We need a robot that carries food from the kitchen to the tables. Staff load the dishes and pick a table on a touch screen. It drives there alone, waits until the guests have taken their food, and comes back. The buyer is a rental firm that moves units from one restaurant to the next, so they'll be kicked, hit by chairs, splashed with soup and wiped down every night. Their technician has to change a drive wheel or the battery on site with hand tools. Plan on 2,000 a year, as a middle-priced product.

It carries 10 kg on each of three levels, all between 0.5 and 1.05 m off the floor with 130 mm clear above. At least two levels must take two 180 mm bowls, and guests on either side must be able to reach them. It has to pass and turn round in a 700 mm aisle, stay under 1.35 m tall and weigh less than 70 kg. Speed is 1.2 m/s, and one charge lasts 12 hours, refilled overnight by cable or by parking itself. Expect wet floors, 1 in 12 ramps, and door strips 8 mm high with edges sloped 1 in 6. It must notice feet, chair legs, table edges and steps down. The emergency button stops it from full speed within 1 m on the level. A 50 N sideways push at the top level mustn't tip it. Restaurants accept a few stickers, but no wiring in floors or walls.

The builder makes commercial appliances. Tooling has to pay for itself within a few years at this volume, and assembly is a small crew with hand tools and simple jigs, no skilled fitters.

## Design

**What the brief's numbers ask of the drive**

1. **Load cases.** I budget 60 kg empty, so 90 kg loaded, or 883 N. A 1 in 12 ramp pulls back with 73 N, rolling takes about 15 N, and starting at 0.5 m/s² takes 45 N. That is 133 N at the floor.

**Turning in a 700 mm aisle**

2. **A round base with its drive wheels on the centre line.** The skirt's radius is 250 mm. Drive wheels 150 mm behind the middle would make the front sweep a 400 mm radius, an 800 mm circle. On the centre line, the widest point is the rocker switches at 267 mm, so it turns within about 535 mm.

3. **Gearless hub motors.** With 170 mm tyres, 133 N asks 133 × 0.085 / 2 = 5.7 N m of each wheel. The motors give 7 N m rated and 18 N m peak, and 810°/s is 1.2 m/s. Only 94 mm lies between battery box and wheel, and the suspension needs 36 mm of it. The 58 mm that remain are too little for a usual motor with a gearbox in line.

**Keeping grip over strips and ramps**

4. **Sprung drive wheels between four fixed-height casters.** On six rigid wheels, front casters on an 8 mm strip would lift the drive wheels 8 × 147 / 283 = 4.2 mm clear of the floor. So each motor slides on two 12 mm rods, with 10 mm of travel each way. Two springs of about 2.8 N/mm, compressed 21 mm, give some 120 N. With 4.2 kg of wheel and carriage, each tyre presses with 162 N whatever the payload.
   - Grip is 324 N × 0.6 = 194 N dry, or 97 N at a wet 0.3.
   - Stiffer springs would grip better but take load off the casters, which keep 589 − 324 = 265 N when the robot is empty.

5. **A strong shaft mounting.** If one wheel takes half the loaded robot, 441 N acts 30 mm outside the bracket. The hollow 17 mm shaft, with its flat, then sees under 40 MPa. Tripled by the notch where the flat ends, that is 120 MPa, against 235 for mild steel. A 15 mm clamp with four M6 screws presses on that flat and carries the torque.

6. **A roll bar of 7 mm spring wire.** It lets both wheels rise together but resists a height difference with about 10 N/mm. Over the 390 mm track that is 10 × 390² N mm per radian, or 27 N m per degree. The springs alone give about 7. The price is that an 8 mm strip under one wheel takes 80 N off the other.

7. **Casters as far out as they fit.** Pivots lie 184 mm from the axis. With their swing they reach about 234 mm, inside a skirt of 237 mm.

**Stopping and seeing**

8. **Electrical braking, no friction brake yet.** The stop button drops the motor supply, and a current sink then draws 2.5 A from each motor's own windings. At 7 N m for 5 A, that is 3.5 N m, or 41 N per tyre. Loaded, 82 N / 90 kg = 0.9 m/s², which stops it from 1.2 m/s in 0.8 m, plus the relays' delay and the fade at low speed. A friction brake would hold on a ramp but add a mechanism to both wheels. The weakness: the brake fades at low speed and holds nothing at rest, so the robot can roll away on a ramp. Both wheels need spring-applied holding brakes of 4.7 N m each, half as much again as the ramp's 73 × 0.085 / 2 = 3.1 N m, with a release that works on a flat battery. They must close only as the robot comes to rest, or the wheels lock on a wet floor, and their fit is still to be checked, as only 7 mm lies between bracket and wheel. A release switch lets staff push the robot.

9. **A sensor for each hazard.**
   - A lidar looks out of a slot at shin height, which runs 77° round the base to each side.
   - Two sensors behind red windows find feet below that plane.
   - A radar behind the oval cap looks up at table edges, and a safety edge stands 10 mm ahead of the skirt.
   - Two lookouts, aimed 14° down, see the floor some 1,000 mm ahead of the casters. Stopping loaded on a wet floor takes 0.67 m plus 0.09 s of reaction, some 780 mm, and at a grip of 0.25 some 910 mm. Aimed 17° down, they would see only 820 mm ahead, and the robot could go past the edge. One degree of error in the bracket's bend costs 70 mm, so the aim must be made adjustable. The middle of the 2° beam passes 5 mm from the edges of its window and 5 mm under the bell's rim, and by there the beam has spread by less than 2 mm to each side. Tests on wet floors must show a grip of at least 0.23, and that so flat a beam still brings back an echo; without one the robot only creeps.
   - Backward, it creeps at 0.25 m/s, guarded by cliff sensors.
   - An infrared camera in the crown reads reflective stickers on the ceiling.

**Food within reach from both sides**

10. **A tower with walls front and rear only.** Corner posts would stand in the guests' way. A single rear column would leave both sides open, but each upper tray's 100 N would hang 222 mm in front of it. Bent tubes front and rear, joined by tray bearers and a roof bridge, carry the two upper trays at both ends. Two 20 × 10 mm steel bearers span 429 mm. With 50 N at mid-span each sees about 19 MPa at its screw hole and bends 0.24 mm. All 100 N at the tray's side edge would put 265 N on one: 100 MPa, of S235's 235.

11. **Tray sizes.** Tray surfaces with mats lie at 555, 717 and 943 mm. The tightest clear height, under the middle tray's bearers, is 144 mm. The upper trays are 344 × 406 mm with bowed sides and take two 180 mm bowls in line. The lowest is 280 mm across, because it stands in the tower's bowl, and takes one. A loose 390 × 280 mm board would make room for a second, but it would overhang the tray by 55 mm at each side, where a leaning hand could tip hot soup. The upper trays already give the two levels with two bowls that the brief asks for, so there is no board.

**Frame, skin and power**

12. **Three steel plates on posts.** They are flat laser work without costly tools, and they put some 13 of their 19 kg below 190 mm. An aluminium base would be lighter, but the mass budget doesn't need it and stability does.

13. **Moulded ABS covers.** At 2,000 a year moulds should pay, and bosses, ribs and wells come with them. Thermoformed sheet would need trimming and bonded bosses. The tower splits at its middle into front and rear, so each half leaves its mould. Its skins are screwed from inside the tunnel, under caps.

14. **Battery and wiring.** 48 V × 12 Ah = 576 Wh, which gives 14.4 h at an average of 40 W. Twelve hours allow 48 W, so the holding brakes, which draw current to stay open, must add well under 8 W on average: the 40 W are an estimate, and the battery loses capacity with age. At 2 A it refills in about 6 h, through a keyed inlet or two dock contacts. Motor leads leave through the hollow shafts with slack for the travel. The tower's long cables are tied to the uprights and end at the waist, on the waist board or the computer.

**How it is made**

- Plates, seats, battery box and low-volume brackets: laser cut, bent where needed.
- Skirt bracket, also used as battery stop: 12 per robot, 24,000 a year, so a progressive die. Rungs: a compound die.
- Posts and columns: hexagon bar, tapped at both ends.
- Motor brackets and rod blocks: sawn aluminium, with both rod bores milled in one set-up so that they match.
- Covers and trays: moulded ABS. Lights and sensor windows: moulded polycarbonate.
- Bought: motors, casters, ball bushes, battery, computer, screen and sensors.

**How it goes together**

1. Bolt posts, low sensors, sills, speakers and battery to the bottom plate.
2. Close each drive unit on the bench, then bolt it in from below with four M6 screws. Fit roll bar and casters.
3. Add the cover plate with its lidar, the boards, deck and skirts.
4. Fit waist plate, computer, bell and collar.
5. Build the tower from the rear: uprights, liner, bearers, front liner, roof bridge, cables and skins.
6. Fit the crown pane, head cover, hatch and trays.

For service, a door in the bell opens on fuses, battery plug and boards. The battery slides out forward once the front skirt and two stops are off. A drive unit comes out downward after the roll bar. The skirt's two lower screws and the drive unit are reached from underneath, so for either job the robot must be laid over; the skirt, 32 mm off the floor, leaves no room for a jack. The technician's kit therefore holds a padded cradle, on which the robot lies on its back. Skirt and tower both reach 250 mm from the axis, so two saddles of equal height fit it; whether the 3 mm covers bear the weight must be worked out first. With the loose trays off, two people must lower the robot onto it, so that nobody works beneath its 60 kg.

**Check against the brief**

| Target | Verdict |
|---|---|
| 10 kg on each level | Met by the upper trays; sag of the lowest tray's plastic floor to be tested |
| Levels at 0.5 to 1.05 m, 130 mm clear | Met over the bowls: 555 to 943 mm, 144 mm; the roof comes lower over the last 15 mm at each end of the top tray |
| Two 180 mm bowls on two levels | Met |
| Reach from either side | Met: no wall beside the upper trays, whose edges lie 78 mm inside the skirt's |
| 700 mm aisle | Met: 535 mm turning circle |
| Under 1.35 m and 70 kg | Met: 1,203 mm; 60 kg estimated |
| 1.2 m/s | Met |
| 12 h, overnight charge | 14.4 h, without the holding brakes' current, and 6 h calculated; consumption and docking to be tested, the latter once a dock is designed |
| 1 in 12 ramp | Missed at rest, as nothing holds it there; met dry on the move; wet, 88 N needed of 97 N, to be tested; a grip of 0.25 gives only 81 N, so the springs must press harder unless tests show 0.28 |
| 8 mm strips | Met dry if crossed squarely; askew, with 80 N off one tyre, still to be worked out; wet, the front casters need about 68 N of 83 N, to be tested |
| Stop within 1 m | 0.8 m calculated, to be tested; relay delay and fade must fit into the other 0.2 m |
| Feet, chair legs, table edges | To be tested |
| Steps down | At full speed on a wet floor some 220 mm in hand, or 90 mm at a grip of 0.25, if the aim is true; to be tested |
| 50 N push | Tips at an estimated 90 N, to be tested; two casters lift at about 30 N |
| On-site repair with hand tools | Hand tools suffice, with the robot laid over by two people; the buyer must say whether a second one is at hand; safe only on the cradle, which is still to be made and tried |
| No wiring in the building | Met: ceiling stickers |
| Waits until the food is taken | An infrared sensor at each tray, to be tested |
| Kicks, chairs, soup and wiping | To be tested |
| Small crew, simple jigs | Not shown; needs a trial build |
| Middle price, tooling payback | Not costed; needs prices for moulds and parts before release |

Two limits go into the operating instructions. The robot takes ramps slowly, and it is never parked on one.

The model that follows has neither holding brakes nor adjustable lookouts yet, and both hold up its release. The cradle has to be there before the first repair.

design.py (build123d, millimetres) builds the pieces and their assembly, and ends with product, the parts list, where each made piece names the folder of its shop programs. Part 1 of 4:

FILE: design.py
"""Restaurant delivery robot: a round base on two sprung hub motors and four casters, a bell, and a closed tower with three trays.

The screen faces -y and +x is the robot's left. Covers are drawn about the robot's upright axis, facing -y, and turned into place.
"""
from functools import cache
from math import atan2, cos, degrees, radians, sin, tan

from build123d import *


# Mouldings
WALL = 3
THIN = 2.5
DRAFT = 1
FINE_DRAFT = 0.6
SEAM = 0.3
BOND = 0.1
BOSS_D, PILOT_D = 7, 2.8  # for 3.5 tapping screws
SMALL_BOSS_D, SMALL_PILOT_D = 6, 2.3  # for 2.9 tapping screws
CLEAR = {2: 2.4, 2.9: 3.4, 3: 3.4, 3.5: 4, 4: 4.5, 5: 5.5, 6: 6.6, 8: 9}
SINK_D, POST_SINK_D = 6.8, 18  # ISO 10642 M3 and M8 heads

# Wheels: 6.5 inch hub motors
WHEEL_D, WHEEL_W, TRACK = 170, 46, 390
AXLE_Z = WHEEL_D / 2
SHAFT_D, SHAFT_FLAT, SHAFT_BORE, SHAFT_L = 17, 7, 9, 68
RIM_D, MAGNET_D, STATOR_D, STACK, TEETH, POLES = 130, 106, 105, 22, 27, 30
TOOTH_W, TOOTH_L, SHOE_T, COIL_GAP = 5, 15, 2, 0.25  # parallel-sided teeth of 0.35 insulated electrical steel
BEARING_D, BEARING_W, BEARING_Z = 35, 10, 11

# Suspension
TRAVEL = 10
GUIDE_X, GUIDE_Y, GUIDE_W = 147, 48, 36
SEAT_Z, SEAT_T, SEAT_Y, SEAT_END = 38, 4, 70, 102
SEAT_SCREWS = [(x, y) for x in (-9, 9) for y in (-92, 92)]
ROD_D, ROD_PLAY, ROD_THREAD, ROD_SPAN, ROD_SOCKET = 12, 0.03, 23, 129, 4
BLOCK_W, BLOCK_L, BLOCK_T = 30, 126, 8
LOW_BLOCK_Z = SEAT_Z + BLOCK_T
HIGH_BLOCK_Z = LOW_BLOCK_Z + ROD_SPAN
STOP_D, STOP_BORE, STOP_T = 19, 12.4, 3
BRACKET_Z = LOW_BLOCK_Z + STOP_T + TRAVEL
BRACKET_H, BRACKET_EYE = 60, 30
BUSH_D, BUSH_L, BUSH_SHOULDER = 21, 57, 13
CLAMP_L, CLAMP_T, CLAMP_GAP = 50, 15, 1
CLAMP_SCREWS = [(x, y) for x in (-9, 9) for y in (-16, 16)]
SPRING_D, SPRING_WIRE, SPRING_COILS, SPRING_FREE = 25, 2.2, 7, 74
GUIDE_FLANGE_D, GUIDE_FLANGE_T = 28, 3
SPRING_Z = BRACKET_Z + BRACKET_H + GUIDE_FLANGE_T
RODS = [(x, y) for x in (GUIDE_X, -GUIDE_X) for y in (-GUIDE_Y, GUIDE_Y)]

# Casters, as far out as their swing inside the skirt allows: the front pair far ahead for braking, the rear pair wide
CASTER_D, CASTER_W, CASTER_H, TRAIL, CASTER_PIN = 63, 20, 78, 18, 6
CASTER_PLATE, CASTER_PITCH, CASTER_T = 50, 38, 2.5
CASTERS = [(s * x, y) for x, y in ((101, -154), (131, 129)) for s in (1, -1)]
CASTER_SCREWS = [(x + i * CASTER_PITCH / 2, y + j * CASTER_PITCH / 2) for x, y in CASTERS for i in (-1, 1) for j in (-1, 1)]

# The roll bar ties the two carriages with 10 N for each mm between their heights, so that the drive wheels' track resists a side push
BAR_D, BAR_BEND, BAR_ARM, BAR_EYE_Y = 7, 14, 72, -29
BAR_BUSH_D, BAR_BUSH_BORE, BAR_BUSH_L = 13, 6.8, 14
BAR_BLOCK, BAR_BLOCK_NOSE, BAR_BLOCK_X, BAR_THREAD = (20, 30, 18), 10, 64, 8
BAR_SCREWS = [(-5, 14), (5, 14)]
BAR_STAND = BAR_BLOCK[2] / 2
BAR_X, BAR_Y, BAR_Z = GUIDE_X - GUIDE_W / 2 - BAR_STAND, BAR_EYE_Y - BAR_ARM, CASTER_H - BAR_STAND

# Chassis
PLATE_R, BOTTOM_T, COVER_T, WAIST_PLATE_R, WAIST_T = 226, 8, 5, 165, 8
POST_FLATS, POST_L, COLUMN_FLATS, COLUMN_L, POST_THREAD = 16, 98, 19, 226, 21
ROD_HEAD_HOLE = 10.5
BOTTOM_Z = CASTER_H
FLOOR_Z = BOTTOM_Z + BOTTOM_T
COVER_Z = FLOOR_Z + POST_L
SHELF_Z = COVER_Z + COVER_T
WAIST_PLATE_Z = SHELF_Z + COLUMN_L
FOOT_Z = WAIST_PLATE_Z + WAIST_T
WELL_X, WELL_Y, WINDOW_X, LEAD_GAP_X, LEAD_GAP_Y = 168, 90, 103, 88, 22
POSTS = [(x, y) for x in (-128, 128) for y in (-118, 128)] + [(0, 150)]
COLUMNS = [(x, y) for x in (-95, 95) for y in (-45, 95)]
TRAY_POSTS = [(x, y) for x in (-64, 64) for y in (-70, 70)]
GROMMET_HOLE, GROMMET_BORE, GROMMET_D, GROMMET_LIP = 32, 27, 38, 2
COVER_GROMMETS = [(88, 15), (-88, 15), (102, -80), (-102, -80), (0, 82), (98, 140), (-98, 140)]
WAIST_GROMMETS = [(0, 0)]
SHEET_T, SHEET_R = 2, 2
RIVET_NUT_D, RIVET_NUT_L, RIVET_NUT_NECK = 6, 10, 4
ANGLE_W, ANGLE_LEG, ANGLE_DROP, ANGLE_HOLE, ANGLE_EYE = 20, 30, 27, 22, 18
ANGLE_X, ANGLE_Y = 135, 193
LOW_ANGLES = FRONT_ANGLES, REAR_ANGLES = (138, 191), (96, 214)  # the skirts' lower brackets stand clear of the casters
HANGER_W, HANGER_DROP, HANGER_EYE, HANGER_PITCH = 56, 52, 42, 36

# Battery, 48 V 12 Ah
BATTERY = (150, 210, 80)
BOX_T, BOX_PLAY, BOX_FLANGE, BOX_L = 1.5, 1, 18, 200
BOX_SCREWS = [(x, y) for x in (-87, 87) for y in (-80, 80)]
BATTERY_STOP_X, BATTERY_SOCKET = 40, (-45, 48)
PAD, PAD_SQUEEZE = (120, 110, 3), 1
MOUNT, MOUNT_Z, SHELF_MOUNTS = (19, 19, 4.5), 147, [(124, 104, 45), (-98, 58, 0), (70, 78, 0), (-48, 78, 120), (-73, -18, 0)]
CLIP_AT, CLIP_T, PANEL_PLUG_SIZE = (-98, 184), 1.5, (7, 7)

# Skirt, deck and lights
SKIRT_R, SKIRT_FOOT_R, SKIRT_Z, SKIRT_FULL_Z, SHOULDER_Z, SHOULDER_R, LEDGE_R, LEDGE_SLOPE = 250, 240, 32, 150, 200, 7, 238, 10
SILL_Z, SILL_TOP, SILL_R, SILL_W, SILL_ANGLE = 22, 40, 246, 9, 27
SILL_END_W, SILL_END_R, SILL_END_L, SILL_BLEND, SILL_BOSS_R = 26, 255, 47, 3, 218
SILL_NOTCH_X = 203
SILL_TOWER_D, SILL_PILOT = 16, 13
BUMPER_H, BUMPER_T, BUMPER_ANGLE = 12, 20, 56  # its face stands 10 ahead of skirt and tower, and it switches within 3
BUMPER_BAND, BUMPER_BAND_ANGLES = 0.8, (17, 21)
BUMPER_LEAD_Z, BUMPER_SOCKET_L = 39, 5
RED_ANGLE, RED_W, RED_H, RED_Z, RED_T = 42, 86, 13, 52, 1.5
EYE_W, EYE_H, EYE_Z, EYE_RIM, EYE_DISH = 44, 26, 108, 3, 0.8
RING_Z, WHEEL_COVER_R, RING_R, HUB_CAP_R, DISH_Y, COVER_PROUD = 112, 71, 63, 55, 231, 2
LED_RING_W, LED_T = 4.5, 2
TAB_ANGLE, TAB_R, TAB_W, LEAD_WINDOW, LEAD_WINDOW_Z, LEAD_SLOT_W = 55, 40, 9, (16, 26), 151, 6  # the ring's socket and the way of its lead
PH_SOCKET, PH_MOUTH = (7.5, 5.6, 8), (6, 4.6, 5)  # JST PH, 2 pins
PIN_D, CAP_PIN_D, CAP_PIN_R, CAP_GROMMET = 4, 3, 42, (8, 6.5, 2.4)
DECK_Z, PLATEAU_Z, PLATEAU_R, PLATEAU_W = 208, 237, 232, 28
SLOT_BACK, SLOT_FLAT, SLOT_ANGLE = 100, 60, 77
DECK_GAP, DECK_LAP, DECK_WELL, DECK_HOLE, DECK_WASHER_T = 1.5, 5, 11, 5.5, 0.8  # room for the scatter of mouldings half a metre across
DECK_R, DECK_LAP_Z = LEDGE_R - DECK_GAP, DECK_Z - WALL - DECK_GAP
DECK_SCREWS = [(-70, -81), (70, -81), (-193, 95), (193, 95), (0, 215)]
ROOF_SCREWS = [(-185, -49), (0, -86), (185, -49)]
DECK_PINS = [(-80, -200), (80, -200), (-185, -110), (185, -110)]
SLOT_ROOF_R, SLOT_ROOF_T = 238, 2
ARC_R, ARC_W, ARC_H, ARC_ANGLE, ARC_WALL = 236, 16, 10, 37, 1.5
DOCK_Y, DOCK_W, DOCK_H, DOCK_Z = 243, 80, 82, 146
CONTACT_X, CONTACT_Z, CONTACT_D, CONTACT_T, CONTACT_L, NUT_H, LUG_T = 22, 122, 18, 3, 12, 2.7, 0.8
JACK_Z, SONAR_Z, PANEL_D, BEACON_D, PANEL_THREAD, PANEL_NUT_H = 172, 146, 16, 12, 10, 3
POD_ANGLE, POD_W, POD_H, POD_Z, POD_R = 55, 40, 70, 135, 262
ROCKER_PITCH = 28  # the main switch over the brake release
ROCKER_ZS = POD_Z + ROCKER_PITCH / 2, POD_Z - ROCKER_PITCH / 2
SOUND_SLOTS = [(x, z) for x in (-90, 90) for z in range(108, 141, 8)]

# Bell and collar: (radius, height)
BELL = [(246, 228), (245, 240), (241, 258), (229, 298), (209, 345), (188, 387), (173, 426), (168, 452), (167, 480)]
BELL_Z, BELL_WALL, WAIST_Z, NECK_R = 233, 3.5, 476, 153
BELL_TOP = FOOT_Z + WALL
LUG_R, LUG_D = 146, 20
GUTTER_R, GUTTER_H = 157, 6
CAP_W, CAP_H, CAP_R, CAP_Z, CAP_LAP, CAP_BLEND = 88, 82, 38, 337, 9, 1.5
DOOR_W, DOOR_H, DOOR_R, DOOR_Z, DOOR_LAP, DOOR_FLANGE = 242, 168, 36, 328, 23, 12
DOOR_SCREW_X, DOOR_SCREW_Z, DOOR_SCREW_INSET = 52, 38, 5
GASKET_W, GASKET_T, GASKET_ROOM = 6, 3, 2  # squeezed by a third
INSERT_D, INSERT_L = 5, 4

# Tower: (radius, height) of the egg, (distance from the middle, height) of the tunnel through it
EGG = [(150, 462), (167, 476), (193, 505), (210, 530), (226, 568), (237, 615), (246, 700), (250, 830), (246, 950), (241, 1005), (234, 1050),
       (223, 1100), (214, 1127), (200, 1150), (178, 1170), (150, 1182), (115, 1190), (60, 1197), (6, 1200)]
TUNNEL = [(-20, 513), (0, 514), (60, 519), (110, 530), (145, 546), (166, 567), (181, 592), (200, 655), (207, 720), (209, 810), (208, 900), (203, 980),
          (193, 1047), (179, 1102), (155, 1140), (118, 1163), (60, 1175), (0, 1179), (-20, 1180)]
HEIGHT, TOWER_HALF, FLARE_Z, FLARE_R = 1200, 112, 596, 115
CAP_X, CAP_ZS, SCREW_CAP_D, SCREW_WELL = 77, (733, 886, 959), 8, 4.5
SENSOR_ZS, SENSOR_WINDOW = (569, 731, 959), (132, 9, 1.5)
SENSOR_EYE, SENSOR_EYE_X, HOOD_T, SENSOR_STAND = (10, 6.4), 9, 1.2, (20, 10, 10)
HEAD_HALF, HEAD_Z, HEAD_BACK, HEAD_R = 103, 1063, 55, 20
HATCH_HALF, HATCH_Z, HATCH_R = 80, 1000, 18
HATCH_SCREW_X, HATCH_SCREW_Z, HATCH_RIB_X, HEAD_SCREW_X = 68, 1030, 48, 88
SCREEN_Y, SCREEN_Z, SCREEN_LEAN = 186, 1145, 40
GLASS, GLASS_R, PICTURE, MODULE, GLASS_RIM = (186, 120, 1.5), 10, (154, 86), (165, 100, 6), 3
CHIN, NAPE, CHIN_BULGE = (200, 1064), (50, 1186), 43
MIC_X, MIC_Z, MIC_HOLE, MIC_D, MIC_H = 40, 1081, 3, 6, 2.7
INLET, INLET_X, INLET_PITCH = (40, 10, 6), 46, 24  # the screen's sockets
STOP_Y, STOP_Z, STOP_PAD, STOP_HOLE = 222, 1125, 36, 16
LENS_D, LAMP_D, LAMP_R, LAMPS, CROWN_HOLE, PANE_D, PANE_T, PANE_RECESS = 16, 5, 11.5, 8, 34, 72, 2, (6.5, 1)
CROWN_SCREWS, CROWN_STANDOFF = [(x, y) for y in (-19, 19) for x in (-19, 19)], (3, 5.5, 10, 3)  # thread, flats, length, stud
FINGER_W, FINGER_H, FINGER_LAP, CROWN_FINGERS, BOWL_FINGERS = 1.8, 3, 6, (62, -74, 86, -98), (168, -172)
TONGUE_W, TONGUE_T, TONGUE_Y, TONGUE_STANDOFF = 20, 2, 100, (4, 7, 60, 6)

# Tower frame
TUBE_W, TUBE_H, TUBE_WALL, TUBE_R, TUBE_BEND, UPRIGHT_X, UPRIGHT_Y = 25, 15, 2, 3, 60, 40, 222
UPRIGHT = [(22, FOOT_Z + TUBE_H / 2), (105, FOOT_Z + TUBE_H / 2), (UPRIGHT_Y, 625), (UPRIGHT_Y, 962), (212, 1045)]
FOOT_SCREW_YS, FOOT_SPACER_D, WASHER_T, BEARER_SPACER_D, BRIDGE_SCREW_DROPS = (32, 50), 10, 1.6, 8, (12, 30)
RUNG, RUNG_SCREW_X = (105, 20), 14
BRIDGE_W, BRIDGE_Z, BRIDGE_R = 105, 1184, 3
BRIDGE = [(190, 1104), (162, 1146), (120, 1170), (55, BRIDGE_Z + SHEET_T / 2)]
CAMERA, CAMERA_PITCH = (30, 30, 7), 40

# Trays
TRAY_ZS, BOTTOM_TRAY_Z = (715, 941), 553
TRAY_W, TRAY_L, TRAY_T, TRAY_SIDE_R, TRAY_CORNER, TRAY_RIM, TRAY_LIP, TRAY_BLEND = 344, 406, 3, 370, 30, 11, 5.5, 1
PAN_INSET, PAN_T = 3.5, 3
PAN_SCREW_YS = (-150, 0, 150)
PAN_SCREWS = [(x, y) for x in (-UPRIGHT_X, UPRIGHT_X) for y in PAN_SCREW_YS]
BEARER_W, BEARER_H, BEARER_THREAD = 20, 10, 16
BEARER_L = 2 * UPRIGHT_Y - TUBE_H
PAN_ZS = [z - TRAY_T - PAN_T for z in TRAY_ZS]
BEARER_ZS = [z - BEARER_H / 2 for z in PAN_ZS]
BOTTOM_TRAY_R, BOTTOM_LIP, PEDESTAL_R, PEDESTAL_Z = 140, 1.5, 113, 510
TRAY_WELL, WELL_PLUG, BEAD = 16, (17.2, 8), (6, 2)
LIMITER_D, SEAL_T, SEAL_H, SEAL_GAP = 11, 2, 22, 1.25
MAT_T, MAT_RIB, MAT_GROOVE, MAT_PITCH, MAT_INSET = 2, 0.6, 6, 9, 3

# Sensors, computer and boards
LIDAR_Y, LIDAR_D, LIDAR_H, LIDAR_PITCH = -150, 76, 41, 40
LIDAR_PLATE, LIDAR_SCREW_X, LIDAR_STANDOFF, LIDAR_HOLE = (116, 60, 5), 50, (3, 5.5, 10, 5), LIDAR_D + 4
LIDAR_SOCKET, LIDAR_PLUG_HOLE = (12, 4.6, 5), 36  # JST PH, 5 pins
# Leaning brackets: width, from the corner down to the sensor's screws, and how far the sensor looks up
FLOOR_BRACKET, RADAR_BRACKET, LEANING_LEG, LEANING_TIP, LEANING_HOLES, SENSOR_PITCH = (22, 21, -7), (40, 84, 24), 38, 7, (19, 31), 14
FLOOR_SENSOR, FLOOR_SENSORS = (22, 14, 14), [(163, -145), (-163, -145)]  # they find feet and what else lies under the lidar's plane
# The lookouts see the floor 1000 ahead of the casters, out through the lidar's slot; loaded and on a wet floor, the robot stops from 1.2 m/s in 780, or in 910 at a grip of 0.25
LOOKOUT_BRACKET, LOOKOUTS, LOOKOUT_WINDOW, LOOKOUT_WINDOW_Y = (22, 11, 14), [(100, -126), (-100, -126)], (20, 52), -180
# Without their echo, and backward, it creeps at 0.25 m/s and stops in 55; the cliff sensors look straight down, 70 and 95 beyond the casters
CLIFF_SENSOR, CLIFF_PITCH, CLIFF_SENSORS = (14, 14, 12), 24, [(x, y) for y in (-206, 206) for x in (60, -60)]
RADAR, RADAR_AT, RADAR_DROP = (40, 40, 12), (0, -154), 10
SPEAKER, SPEAKER_PITCH, EAR_T = (50, 30, 50), 64, 2.5
SPEAKERS = [(85, 170), (-85, 170)]
COMPUTER, COMPUTER_AT, COMPUTER_EAR = (74, 90, 30), (96, 12), (24, 51)
PCB_T, PCB_R, PCB_HOLE, PCB_INSET, STANDOFF, STANDOFF_THREAD = 1.6, 2, 3.2, 4.5, (3, 5.5, 11, 5), 7
POWER_BOARD, POWER_AT = (140, 90), (0, 150)
CONTROL_BOARD, CONTROL_AT = (124, 84), (0, 6)
DRIVE_BOARD, DRIVE_MOUNT, DRIVE_ATS = (72, 136), (72, 104), [(152, 15), (-152, 15)]
WAIST_BOARD, WAIST_AT = (56, 90), (-96, 0)
HEAD_BOARD, HEAD_BOARD_Y, HEAD_BOARD_Z = (50, 80), 215, 992
SENSOR_BOARD = (48, 20)

# The nets of each kind of plug, from pin 1 on
PINS = {
    "battery": "GND BAT", "panel": "SWITCH GND JACK GND DOCK GND", "charge": "JACK GND DOCK GND", "tower": "+12V GND STOP",
    "left bus": "GND VMOT_L", "right bus": "GND VMOT_R", "motor bus": "GND VMOT",
    "logic feed": "CTL12 GND STOP ENABLE BYPASS STOP_OK VSENSE JACK_ON DOCK_ON", "logic": "+12V GND STOP ENABLE BYPASS STOP_OK VSENSE JACK_ON DOCK_ON",
    "drive": "+12V GND CANH CANL STOP FREE", "phases": "U V W", "encoder": "+5V GND HALL_U HALL_V HALL_W ENC_A ENC_B", "ring": "V12 RING", "strip": "+12V STRIP",
    "radar": "+5V GND RADAR_RX RADAR_TX", "dock": "+5V GND SONAR +5V GND BEACON", "release": "FREE GND",
    "left floor": "+5V GND FLOOR_L +5V GND CLIFF_L", "right floor": "+5V GND FLOOR_R +5V GND CLIFF_R",
    "rear floor": "+5V GND BACK_L +5V GND BACK_R", "lookouts": "+5V GND FAR_L +5V GND FAR_R",
    "lidar": "+5V GND LIDAR_RX LIDAR_TX LIDAR_PWM", "bumper": "BUMPER GND", "speakers": "SPK_LP SPK_LN SPK_RP SPK_RN",
    "trunk": "+5V GND CANH CANL TRAY1 TRAY2 TRAY3 SPK_LP SPK_LN SPK_RP SPK_RN", "computer": "PC12 GND CANH CANL SPK_LP SPK_LN SPK_RP SPK_RN",
    "rear": "+5V GND TRAY1 +5V GND TRAY2 +5V GND TRAY3 LOOP12 STOP", "tray": "+5V GND TRAY",
    "head": "HEAD12 GND", "screen": "+5V GND", "capsules": "CAPSULE_L AGND CAPSULE_R AGND", "audio": "MIC_L AGND MIC_R AGND AGND",
}

UP, DOWN, AHEAD, ASTERN = (0, 0, 1), (0, 0, -1), (0, -1, 0), (0, 1, 0)
SCREEN = Plane((0, -SCREEN_Y, SCREEN_Z), (1, 0, 0), (0, -cos(radians(SCREEN_LEAN)), sin(radians(SCREEN_LEAN))))
FAR = 1400


# Places

def polar(r, angle):
    """A point in plan, so many degrees from straight ahead toward the left."""
    return r * sin(radians(angle)), -r * cos(radians(angle))


def level(x=0, y=0, z=0):
    return Plane((x, y, z), (1, 0, 0), UP)


def front(x, reach, z):
    """The plane that faces forward, so far ahead of the axis."""
    return Plane((x, -reach, z), (1, 0, 0), AHEAD)


def corners(size, centre=(0, 0)):
    """A board's mounting holes."""
    return [(centre[0] + i * (size[0] / 2 - PCB_INSET), centre[1] + j * (size[1] / 2 - PCB_INSET)) for i in (-1, 1) for j in (-1, 1)]


ANGLE_SCREWS = [(x, y) for y in (ANGLE_HOLE - ANGLE_Y, ANGLE_Y - ANGLE_HOLE) for x in (-ANGLE_X, ANGLE_X)]
LOW_ANGLE_SCREWS = [(i * x, j * (reach - ANGLE_HOLE)) for j, (x, reach) in zip((-1, 1), LOW_ANGLES) for i in (-1, 1)]
HANGER_SCREWS = [(s * (DISH_Y - ANGLE_HOLE), y) for s in (1, -1) for y in (-HANGER_PITCH / 2, HANGER_PITCH / 2)]
BATTERY_STOP_SCREWS = [(x, s * (BATTERY[1] / 2 + ANGLE_HOLE)) for s in (-1, 1) for x in (-BATTERY_STOP_X, BATTERY_STOP_X)]
SEAT_BOLTS = [(s * GUIDE_X + x, y) for s in (1, -1) for x, y in SEAT_SCREWS]
SILL_SCREWS = [polar(SILL_BOSS_R, side + a) for side in (90, -90) for a in (-SILL_ANGLE, SILL_ANGLE)]
FLOOR_BRACKET_SCREWS = [(x, y + back) for x, y in FLOOR_SENSORS for back in LEANING_HOLES]
LOOKOUT_SCREWS = [(x, y + back) for x, y in LOOKOUTS for back in LEANING_HOLES]
CLIFF_SCREWS = [(x + s * CLIFF_PITCH / 2, y) for x, y in CLIFF_SENSORS for s in (-1, 1)]
BAR_BLOCK_SCREWS = [(s * BAR_BLOCK_X + x, BAR_Y - y) for s in (1, -1) for x, y in BAR_SCREWS]
RADAR_BRACKET_SCREWS = [(RADAR_AT[0], RADAR_AT[1] + back) for back in LEANING_HOLES]
SPEAKER_SCREWS = [(x + s * SPEAKER_PITCH / 2, y) for x, y in SPEAKERS for s in (-1, 1)]
LIDAR_PLATE_SCREWS = [(s * LIDAR_SCREW_X, LIDAR_Y) for s in (-1, 1)]
LIDAR_SCREWS = [(i * LIDAR_PITCH / 2, j * LIDAR_PITCH / 2) for i in (-1, 1) for j in (-1, 1)]
BASE_STANDOFFS = corners(POWER_BOARD, POWER_AT) + corners(CONTROL_BOARD, CONTROL_AT) + [p for c in DRIVE_ATS for p in corners(DRIVE_MOUNT, c)]
WAIST_STANDOFFS = corners(WAIST_BOARD, WAIST_AT)
COMPUTER_SCREWS = [(COMPUTER_AT[0] + COMPUTER_EAR[0], COMPUTER_AT[1] + s * COMPUTER_EAR[1]) for s in (-1, 1)]
COLLAR_SCREWS = [polar(LUG_R, a) for a in (0, 90, 180, 270)]
TONGUE_SCREWS = [(0, -TONGUE_Y), (0, TONGUE_Y)]
FOOT_SCREWS = [(x, s * y) for s in (-1, 1) for x in (-UPRIGHT_X, UPRIGHT_X) for y in FOOT_SCREW_YS]
SENSOR_SCREW_X = SENSOR_BOARD[0] / 2 - PCB_INSET
BAR_EYE_SEATS = [Plane((-GUIDE_W / 2, s * BAR_EYE_Y, BAR_Z), AHEAD, (-1, 0, 0)) for s in (1, -1)]  # on the motor bracket, for the left side and for the right
RING_SOCKET = Plane((*polar(TAB_R, TAB_ANGLE), LED_T + PH_SOCKET[1] / 2), (*polar(1, TAB_ANGLE + 90), 0), (*polar(1, TAB_ANGLE), 0))
UPRIGHT_LEAN = degrees(atan2(UPRIGHT[-2][0] - UPRIGHT[-1][0], UPRIGHT[-1][1] - UPRIGHT[-2][1]))


def upright_top(x, drop, out):
    """The plane on a front upright's leaning end, so far down from its tip and out from its middle."""
    way = Vector(0, -cos(radians(UPRIGHT_LEAN)), sin(radians(UPRIGHT_LEAN)))
    tip = Plane((x, -UPRIGHT[-1][0], UPRIGHT[-1][1]), (1, 0, 0), way)
    return Plane(tip.from_local_coords((0, -drop, out)), (1, 0, 0), way)


def leaning_seat(bracket, x=0):
    """The plane on a leaning bracket's face, level with the sensor's screws."""
    _, down, lean = bracket
    corner = Plane((x, 0, -SHEET_T / 2), (1, 0, 0), (0, -cos(radians(lean)), sin(radians(lean))))
    return Plane(corner.from_local_coords((0, -down, SHEET_T / 2)), (1, 0, 0), corner.z_dir)


# Shapes that several pieces share

def slope(length, angle):
    return length * tan(radians(angle))


def peg(plane, d, start, end, angle=-FINE_DRAFT):
    """A round peg that is d across on the plane and widens by the angle along its normal."""
    return Solid.make_cone(d / 2 + slope(start, angle), d / 2 + slope(end, angle), end - start, plane.offset(start))


def drawn(plane, outline, start, end, angle=-DRAFT):
    """A drafted prism. outline(grow) gives its section; it widens by the angle along the plane's normal."""
    return Solid.make_loft([plane.offset(h) * outline(slope(h, angle)) for h in (start, end)], ruled=True)


def across_corners(flats):
    return flats / cos(radians(30))


def oblong(w, h, r):
    def outline(grow):
        with BuildSketch() as sketch:
            RectangleRounded(w + 2 * grow, h + 2 * grow, r + grow)
        return sketch.wire()
    return outline


def meridian(points, inset=0):
    """A smooth line ahead of the axis through (reach, height) points, moved toward the axis by inset."""
    line = Edge.make_spline([Vector(0, -reach, z) for reach, z in points])
    steps = [k / (3 * len(points)) for k in range(3 * len(points) + 1)]
    return Edge.make_spline([line @ t + (line % t).cross(Vector(1, 0, 0)) * inset for t in steps])


def turned(line):
    with BuildPart() as body:
        foot, head = Vector(0, 0, (line @ 0).Z), Vector(0, 0, (line @ 1).Z)
        revolve(Face(Wire([*line.edges(), *Wire.make_polygon([line @ 1, head, foot, line @ 0], close=False).edges()])).rotate(Axis.Z, 180), Axis.Z)
    return body.part


@cache
def egg(inset=0):
    return turned(meridian(EGG, inset))


@cache
def bell(inset=0):
    return turned(meridian(BELL, inset))


@cache
def barrel(inset=0):
    """The skirt's body: a tapering foot, an upright band, a round shoulder and a ledge that sheds water."""
    rise, tuck = SKIRT_FULL_Z - SKIRT_Z, SKIRT_R - SKIRT_FOOT_R
    foot_r = (rise ** 2 + tuck ** 2) / (2 * tuck)
    with BuildLine(Plane((0, 0, 0), AHEAD, (-1, 0, 0))) as side:
        foot = CenterArc((SKIRT_R - foot_r, SKIRT_FULL_Z), foot_r - inset, -14, 14)
        shoulder = CenterArc((SKIRT_R - SHOULDER_R, SHOULDER_Z), SHOULDER_R - inset, 0, 90 - LEDGE_SLOPE)
        Line(foot @ 1, shoulder @ 0)
        PolarLine(shoulder @ 1, 40, 180 - LEDGE_SLOPE)
    line = Wire(side.edges().sort_by(Axis.Z))
    return turned(line)


@cache
def tunnel(grow=0):
    line = meridian(TUNNEL, -grow)
    return Solid.extrude(Pos(-FAR / 2, 0, 0) * Face(Wire([line, Edge.make_line(line @ 1, line @ 0)])), (FAR, 0, 0))


@cache
def tunnel_points():
    line = meridian(TUNNEL)
    return [(line @ (k / 2000), line % (k / 2000)) for k in range(2001)]


def on_tunnel(x, z):
    """The plane that touches the front liner's face at that height, looking into the tunnel."""
    point, way = min(tunnel_points(), key=lambda p: abs(p[0].Z - z))
    return Plane(point + Vector(x, 0, 0), (1, 0, 0), way.cross(Vector(1, 0, 0)))


def tunnel_reach(z):
    return round(-on_tunnel(0, z).origin.Y, 1)


def behind_screen(x):
    """The plane on the liner's face where that runs parallel to the screen."""
    point = max((p for p, _ in tunnel_points()), key=SCREEN.z_dir.dot)
    return Plane(point + Vector(x, 0, 0), (1, 0, 0), SCREEN.z_dir)


@cache
def flanks(inset=0):
    """What is cut from the egg on both sides: upright cheeks that flare into the bowl, drafted toward the middle seam."""
    with BuildSketch(Plane.XZ) as section:
        with BuildLine():
            flare = CenterArc((TOWER_HALF + FLARE_R, FLARE_Z), FLARE_R + inset, 180, 80)
            Polyline(flare @ 1, (FAR / 4, (flare @ 1).Y), (FAR / 4, FAR), (TOWER_HALF - inset, FAR), flare @ 0)
        make_face()
    way = Vector(slope(1, DRAFT), -1, slope(1, DRAFT))
    cheek = Solid.extrude(section.sketch.face().translate(way * -60), way * 400)
    return [cheek, cheek.mirror(Plane.YZ)]


def ahead_of(reach):
    return Solid.make_box(FAR, FAR, 2 * FAR, Plane((-FAR / 2, -reach - FAR, -FAR / 2)))


def between(low, high):
    return Solid.make_box(FAR, FAR, high - low, Plane((-FAR / 2, -FAR / 2, low)))


def opening(half, z, r, back, grow=0):
    """A round-cornered gap in the front skin, open upward from z."""
    tall = 200
    return drawn(front(0, SCREEN_Y + 40, z + tall / 2), oblong(2 * (half + grow), tall + 2 * grow, r + grow), back - grow - SCREEN_Y - 40, 90, FINE_DRAFT)


@cache
def head(inset=0):
    """The egg's crown with the screen's flat and the pod that carries its corners."""
    chin, nape = Vector(0, -CHIN[0], CHIN[1]), Vector(0, -NAPE[0], NAPE[1])
    root = Plane((chin + nape) / 2, (1, 0, 0), Vector(1, 0, 0).cross(nape - chin))
    face = oblong(GLASS[0] + 2 * (GLASS_RIM - inset), GLASS[1] + 2 * GLASS_RIM - 1.2 * inset, GLASS_R + GLASS_RIM - inset)(0)
    x, y = HEAD_HALF - 2 - inset, (nape - chin).length / 2 - 0.6 * inset
    with BuildSketch() as foot:
        with BuildLine():
            Polyline((x, -y), (x, y), (-x, y), (-x, -y))
            ThreePointArc((-x, -y), (0, -y - CHIN_BULGE), (x, -y))
        make_face()
        fillet(foot.vertices(), HEAD_R - inset)
    with BuildPart() as body:
        add(egg(inset))
        split(bisect_by=SCREEN.offset(-inset), keep=Keep.BOTTOM)
        add(Solid.make_loft([root.offset(-inset) * foot.wire(), SCREEN.offset(-inset) * face], ruled=True))
    return body.part


def microphone_seat(x):
    """Where a microphone lies behind its hole."""
    skin = min(egg().find_intersection_points(Axis((x, -FAR, MIC_Z), ASTERN)), key=lambda hit: hit[0].Y)[0]
    return Plane(skin, (1, 0, 0), SCREEN.z_dir).offset(-7)


def on_seam(body, x, upper):
    """The plane that touches the body's top or bottom at the middle seam, looking out of it."""
    point, way = sorted(body.find_intersection_points(Axis((x, -SEAM / 2, 0), UP)), key=lambda hit: hit[0].Z)[-1 if upper else 0]
    return Plane(point, ASTERN, (way.X, 0, way.Z))


def finger_tip(wall):
    """A finger that laps across the middle seam, behind the other half's wall."""
    return drawn(Plane(wall.offset((FINGER_H + SEAM) / 2).origin, wall.y_dir, ASTERN), oblong(FINGER_W, FINGER_H, 0.5), 0, FINGER_LAP)


def finger_root(wall, length, angle):
    """The rib that carries a finger."""
    return drawn(Plane(wall.offset(FINGER_H / 2 - SEAM).origin, wall.y_dir, ASTERN), oblong(FINGER_W + SEAM, FINGER_H + 4 * SEAM, 0.5), -length, 0, angle)


def add_bosses(planes, body, length=40):
    """Screw bosses that run from their ends, on the planes, into the wall of that body."""
    add([peg(p, BOSS_D, 0, length, FINE_DRAFT) & body(WALL / 2) for p in planes])
    add([peg(p, PILOT_D, -1, length) & body(WALL + 0.2) for p in planes], mode=Mode.SUBTRACT)


def add_cups(places, floor, top, bore, hole):
    """Screw wells that hang from a top face down to a floor."""
    add([peg(level(x, y, floor), bore + 2 * THIN, 0, top - floor - 1, DRAFT) for x, y in places])
    add(wells(places, floor, top, bore), mode=Mode.SUBTRACT)
    add([peg(level(x, y, floor + THIN), hole, -THIN - 1, 1) for x, y in places], mode=Mode.SUBTRACT)


def wells(places, floor, top, bore):
    return [peg(level(x, y, floor), bore, THIN, top - floor + 1, DRAFT) for x, y in places]


def add_patch(body, outline, z, thick):
    """A plate of that outline which hugs the front of the body."""
    add(drawn(front(0, SKIRT_R, z), outline, -130, 20))
    add(body(-thick - BOND), mode=Mode.INTERSECT)
    add(body(-BOND), mode=Mode.SUBTRACT)


def folded(points, t, r, plane=Plane.YZ):
    """The section of a strip bent along a middle line."""
    with BuildSketch(plane) as section:
        with BuildLine():
            FilletPolyline(*points, radius=r + t / 2)
        trace(line_width=t)
    return section.sketch


def drill(places, d, z, depth):
    """Holes straight down from the height z."""
    with BuildSketch(Plane.XY.offset(z)) as holes:
        with Locations(*places):
            Circle(d / 2)
    extrude(holes.sketch, -depth, mode=Mode.SUBTRACT)


PITCH = {2: 0.4, 3: 0.5, 4: 0.7, 5: 0.8, 6: 1, 8: 1.25}
TAP_DRILL = {2: 1.6, 3: 2.5, 4: 3.3, 5: 4.2, 6: 5, 8: 6.8}
BASE = (Align.CENTER, Align.CENTER, Align.MIN)
HUNG = (Align.CENTER, Align.CENTER, Align.MAX)


def tapped(plane, d, depth):
    """A blind tapped hole into the plane, drilled three pitches deeper."""
    core, deep = TAP_DRILL[d] / 2, depth + 3 * PITCH[d]
    with BuildPart() as hole:
        with BuildSketch(Plane.XZ):
            Polygon((0, 0), (0, -deep - slope(core, 31)), (core, -deep), (core, -depth), (d / 2, -depth), (d / 2, 0), align=None)
        revolve(axis=Axis.Z)
    return plane * hole.part


# Base covers

def dock_recess(grow=0):
    return drawn(front(0, DOCK_Y - grow, DOCK_Z), oblong(DOCK_W + 2 * grow, DOCK_H + 2 * grow, 8 + grow), 0, 20, 3)


@cache
def skirt_half():
    with BuildPart() as skirt:
        add(barrel())
        add(barrel(WALL), mode=Mode.SUBTRACT)
        add(ahead_of(SEAM / 2), mode=Mode.INTERSECT)
        add(peg(level(z=SKIRT_Z), 2 * SKIRT_FOOT_R, -70, 30, -75), mode=Mode.SUBTRACT)
        add(peg(level(z=DECK_Z), 2 * LEDGE_R, -10, 20), mode=Mode.SUBTRACT)
        # Notches over the sills, and half of each wheel cover's hole
        add([drawn(front(s * (SILL_NOTCH_X + 50), 130, SILL_TOP + SEAM - 50), oblong(100, 100, 3), -140, 30, -FINE_DRAFT) for s in (-1, 1)], mode=Mode.SUBTRACT)
        with BuildSketch(Plane.YZ):
            with Locations((0, RING_Z)):
                Circle(RING_R + THIN + SEAM)
        extrude(amount=2 * SKIRT_R, both=True, mode=Mode.SUBTRACT)
        # Two pins slide into the upper brackets, so that only the lower ones are unscrewed to take it off
        for seat in [front(x, ANGLE_Y, SHELF_Z - ANGLE_EYE) for x in (-ANGLE_X, ANGLE_X)]:
            add(peg(seat, PIN_D - 0.2, -7, 30, DRAFT) & barrel(WALL / 2))
            add(drawn(seat, oblong(1.6, 14, 0.5), 0, 30, FINE_DRAFT) & barrel(WALL / 2))
    return skirt.part


def skirt_bosses(x, reach):
    return [front(s * x, reach, BOTTOM_Z + ANGLE_EYE) for s in (-1, 1)]


def make_front_skirt():
    with BuildPart() as skirt:
        add(skirt_half())
        add_bosses(skirt_bosses(*FRONT_ANGLES), barrel)
        # The floor sensors look through these, behind the red windows
        add([drawn(front(s * polar(SKIRT_FOOT_R, RED_ANGLE + 1)[0], 180, RED_Z), oblong(44, RED_H - 5, 2), -50, 40) for s in (-1, 1)], mode=Mode.SUBTRACT)
        add(drawn(front(0, SKIRT_FOOT_R, BUMPER_LEAD_Z), oblong(10, 7, 1), -8, 8), mode=Mode.SUBTRACT)  # for the bumper's socket
    return skirt.part


def make_rear_skirt():
    with BuildPart() as skirt:
        add(skirt_half())
        add_bosses(skirt_bosses(*REAR_ANGLES), barrel)
        add(dock_recess(THIN) & barrel(1))  # charging pad
        add(dock_recess(), mode=Mode.SUBTRACT)
        holes = [(-CONTACT_X, CONTACT_Z, 5), (CONTACT_X, CONTACT_Z, 5), (0, CONTACT_Z, BEACON_D), (0, SONAR_Z, PANEL_D), (0, JACK_Z, PANEL_D)]
        add([peg(front(x, DOCK_Y, z), d + 0.2, -5, 1) for x, z, d in holes], mode=Mode.SUBTRACT)
        add([drawn(front(x, 230, z), oblong(40, 3.5, 1.2), -25, 20) for x, z in SOUND_SLOTS], mode=Mode.SUBTRACT)
        x, y = polar(SKIRT_R - WALL / 2, POD_ANGLE)
        add(drawn(front(x, -y, POD_Z), oblong(16, ROCKER_PITCH + 26, 3), -40, 30), mode=Mode.SUBTRACT)
    return skirt.part


def make_red_window():
    with BuildPart() as window:
        add_patch(barrel, oblong(RED_W, RED_H, 2), RED_Z, RED_T)
    return window.part


def eye(inset):
    return lambda grow: Wire.make_ellipse(EYE_W / 2 - inset + grow, EYE_H / 2 - inset + grow)


def make_skirt_oval():
    with BuildPart() as oval:
        add_patch(barrel, eye(0), EYE_Z, THIN)
        add(drawn(front(0, SKIRT_R, EYE_Z), eye(EYE_RIM), -5, 5, 10) - barrel(EYE_DISH - THIN - BOND), mode=Mode.SUBTRACT)
    return oval.part


def pod(inset=0):
    return drawn(front(0, POD_R, POD_Z), oblong(POD_W - 2 * inset, POD_H - 2 * inset, 12 - inset), -30, -inset, -5)


def make_switch_pod():
    with BuildPart() as cup:
        add(pod())
        add([pod(2), barrel(-BOND)], mode=Mode.SUBTRACT)
        add([drawn(front(0, POD_R, z), oblong(13, 19.2, 0.2), -3, 1) for z in ROCKER_ZS], mode=Mode.SUBTRACT)  # rocker switch cut-outs 19.2 x 13
    return cup.part


def dish_bore():
    return peg(front(0, SKIRT_R, RING_Z), 2 * RING_R, DISH_Y + THIN - SKIRT_R, 20, DRAFT)


def cap_pins():
    return [front(x, DISH_Y, RING_Z + z) for x, z in (polar(CAP_PIN_R, a) for a in (-105, 0, 105))]


def make_wheel_cover():
    centre = front(0, SKIRT_R, RING_Z)
    with BuildPart() as cover:
        add(peg(centre, 2 * WHEEL_COVER_R, -30, 20, DRAFT))
        add(barrel(-BOND), mode=Mode.SUBTRACT)
        add(peg(centre, 2 * (RING_R + THIN), DISH_Y - SKIRT_R, 20, DRAFT))
        add(barrel(-COVER_PROUD), mode=Mode.INTERSECT)
        add(dish_bore(), mode=Mode.SUBTRACT)
        add([peg(front(s * HANGER_PITCH / 2, DISH_Y + THIN, SHELF_Z - HANGER_EYE), CLEAR[4], -4, 1) for s in (-1, 1)], mode=Mode.SUBTRACT)
        # The light's lead lies on the side bracket under this slot, and its plug comes out through the window
        add(drawn(front(0, DISH_Y, LEAD_WINDOW_Z), oblong(*LEAD_WINDOW, 3), -1, THIN + 1), mode=Mode.SUBTRACT)
        add(drawn(front(0, DISH_Y, RING_Z + RING_R), oblong(LEAD_SLOT_W, 30, 1), -1, THIN), mode=Mode.SUBTRACT)
        add([peg(p, CAP_GROMMET[1], -1, 4, FINE_DRAFT) for p in cap_pins()], mode=Mode.SUBTRACT)
    return cover.part


def lens_rooms(outer, inner):
    centre = front(0, SKIRT_R, RING_Z)
    return [peg(centre, 2 * (outer - 2), -30, 20) & barrel(), *([peg(centre, 2 * inner, -30, 2 * COVER_PROUD)] if inner else [])]


def add_lens(outer, inner):
    """A cap that follows the skirt, on a round wall that stands on the wheel cover's floor."""
    add(peg(front(0, DISH_Y + THIN, RING_Z), 2 * (outer - SEAM - BOND), 0, 30))
    add(barrel(-COVER_PROUD), mode=Mode.INTERSECT)
    add(lens_rooms(outer, inner), mode=Mode.SUBTRACT)


def make_light_ring():
    with BuildPart() as ring:
        add_lens(RING_R, HUB_CAP_R)
    return ring.part


def tab_notch():
    """Where the LED ring's tab passes under the hub cap's wall."""
    return drawn(front(0, DISH_Y + THIN, RING_Z - HUB_CAP_R), oblong(TAB_W + 2, 7, 0.5), -1, LED_T + SEAM).rotate(Axis((0, 0, RING_Z), AHEAD), TAB_ANGLE)


def make_hub_cap():
    with BuildPart() as cap:
        add_lens(HUB_CAP_R, 0)
        add(tab_notch(), mode=Mode.SUBTRACT)
        add([peg(p, CAP_PIN_D, -4, 30, FINE_DRAFT) & barrel(-COVER_PROUD / 2) for p in cap_pins()])  # they push into rubber grommets
    return cap.part


def sill_body(inset=0):
    low, top = SILL_Z - inset, SILL_TOP - 2 * inset
    with BuildPart() as body:
        with BuildSketch(Plane.YZ.rotated((0, 0, -SILL_ANGLE))):
            with Locations((SILL_W / 2 - SILL_R, low)):
                Trapezoid(SILL_W - 2 * inset, top - low, 90 - DRAFT, align=(Align.CENTER, Align.MIN))
        revolve(axis=Axis.Z, revolution_arc=2 * SILL_ANGLE)
        with BuildPart(mode=Mode.PRIVATE) as end:
            with BuildSketch(level(0, SILL_END_L / 2 - SILL_END_R, low)):
                RectangleRounded(SILL_END_W - 2 * inset, SILL_END_L - 2 * inset, 8 - inset)
            extrude(amount=top - low, taper=DRAFT)
            fillet(end.edges().group_by(Axis.Z)[-1], SILL_BLEND - inset)
        add([end.part.rotate(Axis.Z, a) for a in (-SILL_ANGLE, SILL_ANGLE)])
    return body.part


def sill_bosses():
    return [level(*polar(SILL_BOSS_R, a), BOTTOM_Z) for a in (-SILL_ANGLE, SILL_ANGLE)]


def sill_room():
    return sill_body(2).fuse(*[peg(p, SILL_TOWER_D - 4, SILL_TOP - BOTTOM_Z - 5, -SILL_PILOT) for p in sill_bosses()])


def make_sill():
    with BuildPart() as sill:
        add(sill_body())
        # Two hollow towers carry a kick up to the bottom plate, each with a screw boss inside its top
        add([peg(p, SILL_TOWER_D, SILL_TOP - BOTTOM_Z - 1, 0) for p in sill_bosses()])
        add([peg(p, SILL_TOWER_D - 4, WALL - SILL_PILOT, 1, DRAFT) for p in sill_bosses()], mode=Mode.SUBTRACT)
        add([peg(p, BOSS_D, -SILL_PILOT, 0) for p in sill_bosses()])
        add(sill_room(), mode=Mode.SUBTRACT)
        add([peg(p, PILOT_D, -SILL_PILOT - 1, 1, FINE_DRAFT) for p in sill_bosses()], mode=Mode.SUBTRACT)
    return sill.part


def plateau(inset):
    """The raised back of the deck; its front wall leaves the lidar its field."""
    end = polar(PLATEAU_R, SLOT_ANGLE)
    wing = (2 * end[0] - SLOT_FLAT, 2 * end[1] + SLOT_BACK)

    def outline(grow):
        with BuildSketch() as sketch:
            Polygon((SLOT_FLAT, -SLOT_BACK), wing, (wing[0], FAR), (-wing[0], FAR), (-wing[0], wing[1]), (-SLOT_FLAT, -SLOT_BACK), align=None)
            offset(amount=grow - inset - BOND, kind=Kind.INTERSECTION)
            Circle(PLATEAU_R - inset + grow, mode=Mode.INTERSECT)
            fillet(sketch.vertices().filter_by(lambda v: v.Y < -1 and abs(v.X) > 2 * SLOT_FLAT), max(8 - inset, 4))
        return sketch.wire()
    return outline


def deck_room():
    return drawn(level(z=DECK_Z), plateau(THIN), -WALL - 1, PLATEAU_Z - DECK_Z - THIN)


def deck_disc():
    return peg(level(z=DECK_Z), 2 * DECK_R, DECK_LAP_Z - DECK_Z, 0)


def make_deck():
    with BuildPart() as deck:
        # The rim steps down and laps under the skirts' ledge
        add([deck_disc(), peg(level(z=DECK_LAP_Z), 2 * (DECK_R + DECK_LAP), -THIN, 0, DRAFT)])
        add(peg(level(z=DECK_Z - WALL), 2 * (DECK_R - THIN), -10, 0), mode=Mode.SUBTRACT)
        add(drawn(level(z=DECK_Z), plateau(0), -1, PLATEAU_Z - DECK_Z))
        add([deck_room(), drawn(level(z=PLATEAU_Z), plateau(PLATEAU_W), -5, 1)], mode=Mode.SUBTRACT)
        add(peg(level(0, LIDAR_Y, DECK_Z), LIDAR_HOLE, -5, 1), mode=Mode.SUBTRACT)
        add(peg(level(*polar(ARC_R - ARC_W / 2, 0), DECK_Z), 9, -5, 1), mode=Mode.SUBTRACT)  # for the light's lead
        add_cups(DECK_SCREWS, SHELF_Z, PLATEAU_Z, DECK_WELL, DECK_HOLE)
        add([peg(level(x, y, SHELF_Z), 3, 0, DECK_Z - SHELF_Z - 1, FINE_DRAFT) for x, y in DECK_PINS])
        add([peg(level(x, y, PLATEAU_Z), BOSS_D, -10, -1, FINE_DRAFT) for x, y in ROOF_SCREWS])
        add([peg(level(x, y, PLATEAU_Z - 4), PILOT_D, -7, 5) for x, y in ROOF_SCREWS], mode=Mode.SUBTRACT)
    return deck.part


def arc_body(inset=0):
    """The light arc: low at the rim, higher toward the lidar."""
    with BuildPart() as body:
        with BuildSketch(Plane.YZ):
            inner, outer = ARC_R - ARC_W + inset, ARC_R - inset
            Polygon((inner, -inset), (outer, -inset), (outer - 1, ARC_H - 3 - inset), (inner + 0.5, ARC_H - inset), align=None)
        revolve(axis=Axis.Z)
        for s in (-1, 1):
            end = Plane((0, 0, 0), z_dir=(*polar(1, s * (ARC_ANGLE + 90)), slope(1, 3)))
            split(bisect_by=end.offset(-inset), keep=Keep.BOTTOM)
    return body.part


def make_light_arc():
    with BuildPart() as arc:
        add(arc_body())
        add(arc_body(ARC_WALL), mode=Mode.SUBTRACT)
    return arc.part


def make_slot_roof():
    with BuildPart() as roof:
        with BuildSketch():
            Circle(SLOT_ROOF_R)
            add(Face(plateau(PLATEAU_W - 2)(0)), mode=Mode.SUBTRACT)
            with Locations((0, -38)):
                Rectangle(FAR, FAR, align=(Align.CENTER, Align.MIN), mode=Mode.SUBTRACT)
            with Locations(*ROOF_SCREWS):
                Circle(CLEAR[3.5] / 2, mode=Mode.SUBTRACT)
            with Locations(*LOOKOUT_SCREWS):
                Circle(CLEAR[4] / 2, mode=Mode.SUBTRACT)
            with Locations(*[(x, LOOKOUT_WINDOW_Y) for x, _ in LOOKOUTS]):
                RectangleRounded(*LOOKOUT_WINDOW, 4, mode=Mode.SUBTRACT)
        extrude(amount=SLOT_ROOF_T)
    return roof.part


def neck(top):
    """The opening in the bell's and the collar's flange, which leaves four screw lugs."""
    lugs = [Plane((*polar(LUG_R + LUG_D / 2, a), top), (*polar(1, a + 90), 0), UP) for a in (0, 90, 180, 270)]
    return peg(level(z=top), 2 * NECK_R, -WALL - 1, 1).cut(*[drawn(p, oblong(LUG_D, 2 * LUG_D, LUG_D / 2 - 1), -WALL - 2, 2, DRAFT) for p in lugs])


def cap_hole():
    return drawn(front(0, 215, CAP_Z), oblong(CAP_W - 2 * CAP_LAP, CAP_H - 2 * CAP_LAP, CAP_R - CAP_LAP), -50, 90, DRAFT)


def door_outline(inset):
    return oblong(DOOR_W - 2 * inset, DOOR_H - 2 * inset, DOOR_R - inset)

def door_field(inset, height):
    """What lies so far inside the door's outline, up to that height over the bell."""
    return drawn(front(0, SKIRT_R, DOOR_Z), door_outline(inset), -130, 20) & bell(-height)


def door_recess():
    return door_field(DOOR_FLANGE + WALL, GASKET_ROOM)


def door_hole():
    return drawn(front(0, 215, DOOR_Z), door_outline(DOOR_LAP), -80, 90, DRAFT).rotate(Axis.Z, 180)


@cache
def door_seats():
    """The planes that touch the bell under the door's screws, with the door drawn facing forward."""
    quarter = (DOOR_SCREW_X, DOOR_H / 2 - DOOR_SCREW_INSET), (DOOR_W / 2 - DOOR_SCREW_INSET, DOOR_SCREW_Z)
    lines = [Axis((i * x, -FAR, DOOR_Z + j * z), ASTERN) for x, z in quarter for j in (-1, 1) for i in (-1, 1)]
    return [Plane(point, z_dir=way) for point, way in (min(bell().find_intersection_points(line), key=lambda hit: hit[0].Y) for line in lines)]


def moulded_bell():
    with BuildPart() as cover:
        add(bell() & between(BELL_Z, BELL_TOP))
        add(bell(BELL_WALL) & between(0, FOOT_Z), mode=Mode.SUBTRACT)
        add([neck(BELL_TOP), cap_hole(), door_hole()], mode=Mode.SUBTRACT)
        add([peg(level(x, y, BELL_TOP), CLEAR[4], -4, 1) for x, y in COLLAR_SCREWS], mode=Mode.SUBTRACT)
    return cover.part


def make_bell():
    with BuildPart() as cover:
        add(moulded_bell())
        with Locations(*[Rot(0, 0, 180) * p.location for p in door_seats()]):
            Cylinder(INSERT_D / 2, 4 * BELL_WALL, mode=Mode.SUBTRACT)
    return cover.part


def moulded_door():
    """Its flange is screwed down on the bell, and its raised field presses the gasket."""
    with BuildPart() as door:
        add([door_field(0, WALL + BOND), door_field(DOOR_FLANGE, GASKET_ROOM + WALL)])
        add(door_recess(), mode=Mode.SUBTRACT)
        add(bell(-BOND), mode=Mode.SUBTRACT)
    return door.part


def make_service_door():
    """Behind it lie the fuses, the battery's plug and the base's boards."""
    with BuildPart() as door:
        add(moulded_door())
        with Locations(*door_seats()):
            Cylinder(CLEAR[4] / 2, 4 * WALL, mode=Mode.SUBTRACT)
    return door.part


def make_door_gasket():
    """Foam tape all round the door's hole, inside the screws, with its butt joint at the bottom."""
    with BuildPart() as gasket:
        add(door_field(DOOR_LAP - GASKET_W - 1, GASKET_ROOM))
        add(door_field(DOOR_LAP - 1, GASKET_ROOM + WALL), mode=Mode.SUBTRACT)
        add(bell(GASKET_T - GASKET_ROOM), mode=Mode.SUBTRACT)
    return gasket.part


def gutter():
    """An upstand that leads what drips from the tower's skins out through the waist's seam."""
    top = level(z=WAIST_Z)
    return peg(top, 2 * (GUTTER_R + 2), -1, GUTTER_H) - peg(top, 2 * GUTTER_R, -2, GUTTER_H + 1, FINE_DRAFT)


def make_collar():
    with BuildPart() as collar:
        add(bell() & between(BELL_TOP + 2 * SEAM, WAIST_Z))
        add(bell(WALL) & between(0, WAIST_Z - WALL), mode=Mode.SUBTRACT)
        add(neck(WAIST_Z), mode=Mode.SUBTRACT)
        add_cups(COLLAR_SCREWS, BELL_TOP, WAIST_Z, 9, CLEAR[4])
        add(gutter())
    return collar.part


def make_oval_cap():
    """Unpainted, and one wavelength thick for the radar behind it."""
    with BuildPart() as cap:
        add_patch(bell, oblong(CAP_W - 1, CAP_H - 1, CAP_R), CAP_Z, WALL)
        fillet(cap.faces().sort_by(SortBy.AREA)[-2:].sort_by(Axis.Y)[0].edges(), CAP_BLEND)
        add(drawn(front(0, 210, CAP_Z + 22), oblong(12, 3, 1.2), -20, 20, DRAFT) - bell(-WALL / 2), mode=Mode.SUBTRACT)  # dimple
    return cap.part


# Tower covers

def screw_seat(x, z):
    """The floor of a screw's well in the liner."""
    return front(x, tunnel_reach(z) + SCREW_WELL, z)


def skin_seats():
    return [screw_seat(x, z) for z in CAP_ZS for x in (-CAP_X, CAP_X)]


def hatch_seats():
    return [screw_seat(x, HATCH_SCREW_Z) for x in (-HATCH_SCREW_X, HATCH_SCREW_X)]


def sensor_seats():
    return [front(0, tunnel_reach(z) + stand, z) for z, stand in zip(SENSOR_ZS, SENSOR_STAND)]


def rung_seats():
    return [front(x, UPRIGHT_Y + TUBE_H / 2, z) for z in BEARER_ZS for x in (-RUNG_SCREW_X, RUNG_SCREW_X)]


def sensor_bosses():
    return [p.shift_origin(p.origin + Vector(s * SENSOR_SCREW_X, 0, 0)) for p in sensor_seats() for s in (-1, 1)]


def head_board_bosses():
    return [front(x, HEAD_BOARD_Y, z) for x, z in corners(HEAD_BOARD, (0, HEAD_BOARD_Z))]


def tongue():
    """A fork at a skin's foot, which is screwed down once the seam is closed."""
    seat = level(0, -TONGUE_Y, FOOT_Z + TONGUE_STANDOFF[2])
    blade = drawn(front(0, TONGUE_Y, seat.origin.Z + TONGUE_T / 2), oblong(TONGUE_W, TONGUE_T - BOND, 0.5), -8, 90, FINE_DRAFT)
    return blade - drawn(front(0, TONGUE_Y, seat.origin.Z), oblong(CLEAR[4], 4 * WALL, 0.5), -9, 4)


@cache
def skin():
    with BuildPart() as shell:
        add(egg())
        add(ahead_of(SEAM / 2), mode=Mode.INTERSECT)
        add(flanks(), mode=Mode.SUBTRACT)
        add(egg(WALL), mode=Mode.SUBTRACT)
        add(peg(level(z=WAIST_Z + 2 * SEAM), 2 * EGG[1][0], -30, 30, -45), mode=Mode.SUBTRACT)
        add(peg(level(z=HEIGHT), CROWN_HOLE, -10, 5), mode=Mode.SUBTRACT)  # for the ceiling camera and its lamps
        add_bosses([p.offset(THIN) for p in skin_seats()], egg)
        add(tongue() & egg(WALL / 2))
        for x in CROWN_FINGERS + BOWL_FINGERS:
            wall = -on_seam(egg(WALL), x, x in CROWN_FINGERS)
            add([finger_root(wall, 100, -FINE_DRAFT) & egg(WALL / 2), finger_tip(wall)])
    return shell.part


def drilled_skin(moulding):
    with BuildPart() as shell:
        add(moulding)
        drill(CROWN_SCREWS[:2], CLEAR[3.5], HEIGHT, 2 * WALL)
    return shell.part


def skin_openings():
    return [opening(HEAD_HALF, HEAD_Z, HEAD_R, HEAD_BACK, SEAM), opening(HATCH_HALF, HATCH_Z, HATCH_R, 150, 2 * SEAM)]


def moulded_front_skin():
    with BuildPart() as shell:
        add(skin())
        for gap in skin_openings():
            add(gap, mode=Mode.SUBTRACT)
    return shell.part


def make_front_skin():
    return drilled_skin(moulded_front_skin())


def stop_pad(inset=0):
    return peg(front(0, STOP_Y, STOP_Z), STOP_PAD - 2 * inset, -40, -inset, -5)


def moulded_rear_skin():
    with BuildPart() as shell:
        add(skin())
        add(stop_pad() - egg(WALL / 2))
        add(stop_pad(WALL), mode=Mode.SUBTRACT)
        add(peg(front(0, STOP_Y, STOP_Z), STOP_HOLE + 0.2, -5, 1), mode=Mode.SUBTRACT)  # 16 mm control device, IEC 60947-5-1
    return shell.part


def make_rear_skin():
    return drilled_skin(moulded_rear_skin())


def make_crown_pane():
    """An infrared-clear pane over the ceiling camera. Its screws tie both skins to the roof bridge."""
    with BuildPart() as pane:
        add(peg(level(z=HEIGHT + PANE_T), PANE_D, -2 * WALL, 0, -DRAFT))
        add(egg(), mode=Mode.SUBTRACT)
        with Locations(*[(x, y, HEIGHT + PANE_T) for x, y in CROWN_SCREWS]):
            CounterBoreHole(CLEAR[3] / 2, PANE_RECESS[0] / 2, PANE_RECESS[1])
    return pane.part


def make_head_cover():
    with BuildPart() as cover:
        add(head())
        add(head(WALL), mode=Mode.SUBTRACT)
        add(opening(HEAD_HALF, HEAD_Z, HEAD_R, HEAD_BACK), mode=Mode.INTERSECT)
        add(drawn(SCREEN, oblong(MODULE[0] + 2, MODULE[1] + 2, 1), -WALL - 1, 1), mode=Mode.SUBTRACT)
        add_bosses([behind_screen(s * HEAD_SCREW_X).offset(WALL) for s in (-1, 1)], head)
        for seat in (microphone_seat(-MIC_X), microphone_seat(MIC_X)):
            add(peg(seat, MIC_D + 1, 0, 12, FINE_DRAFT) & head(WALL / 2))
            add(peg(seat, MIC_HOLE, -1, 14), mode=Mode.SUBTRACT)
    return cover.part
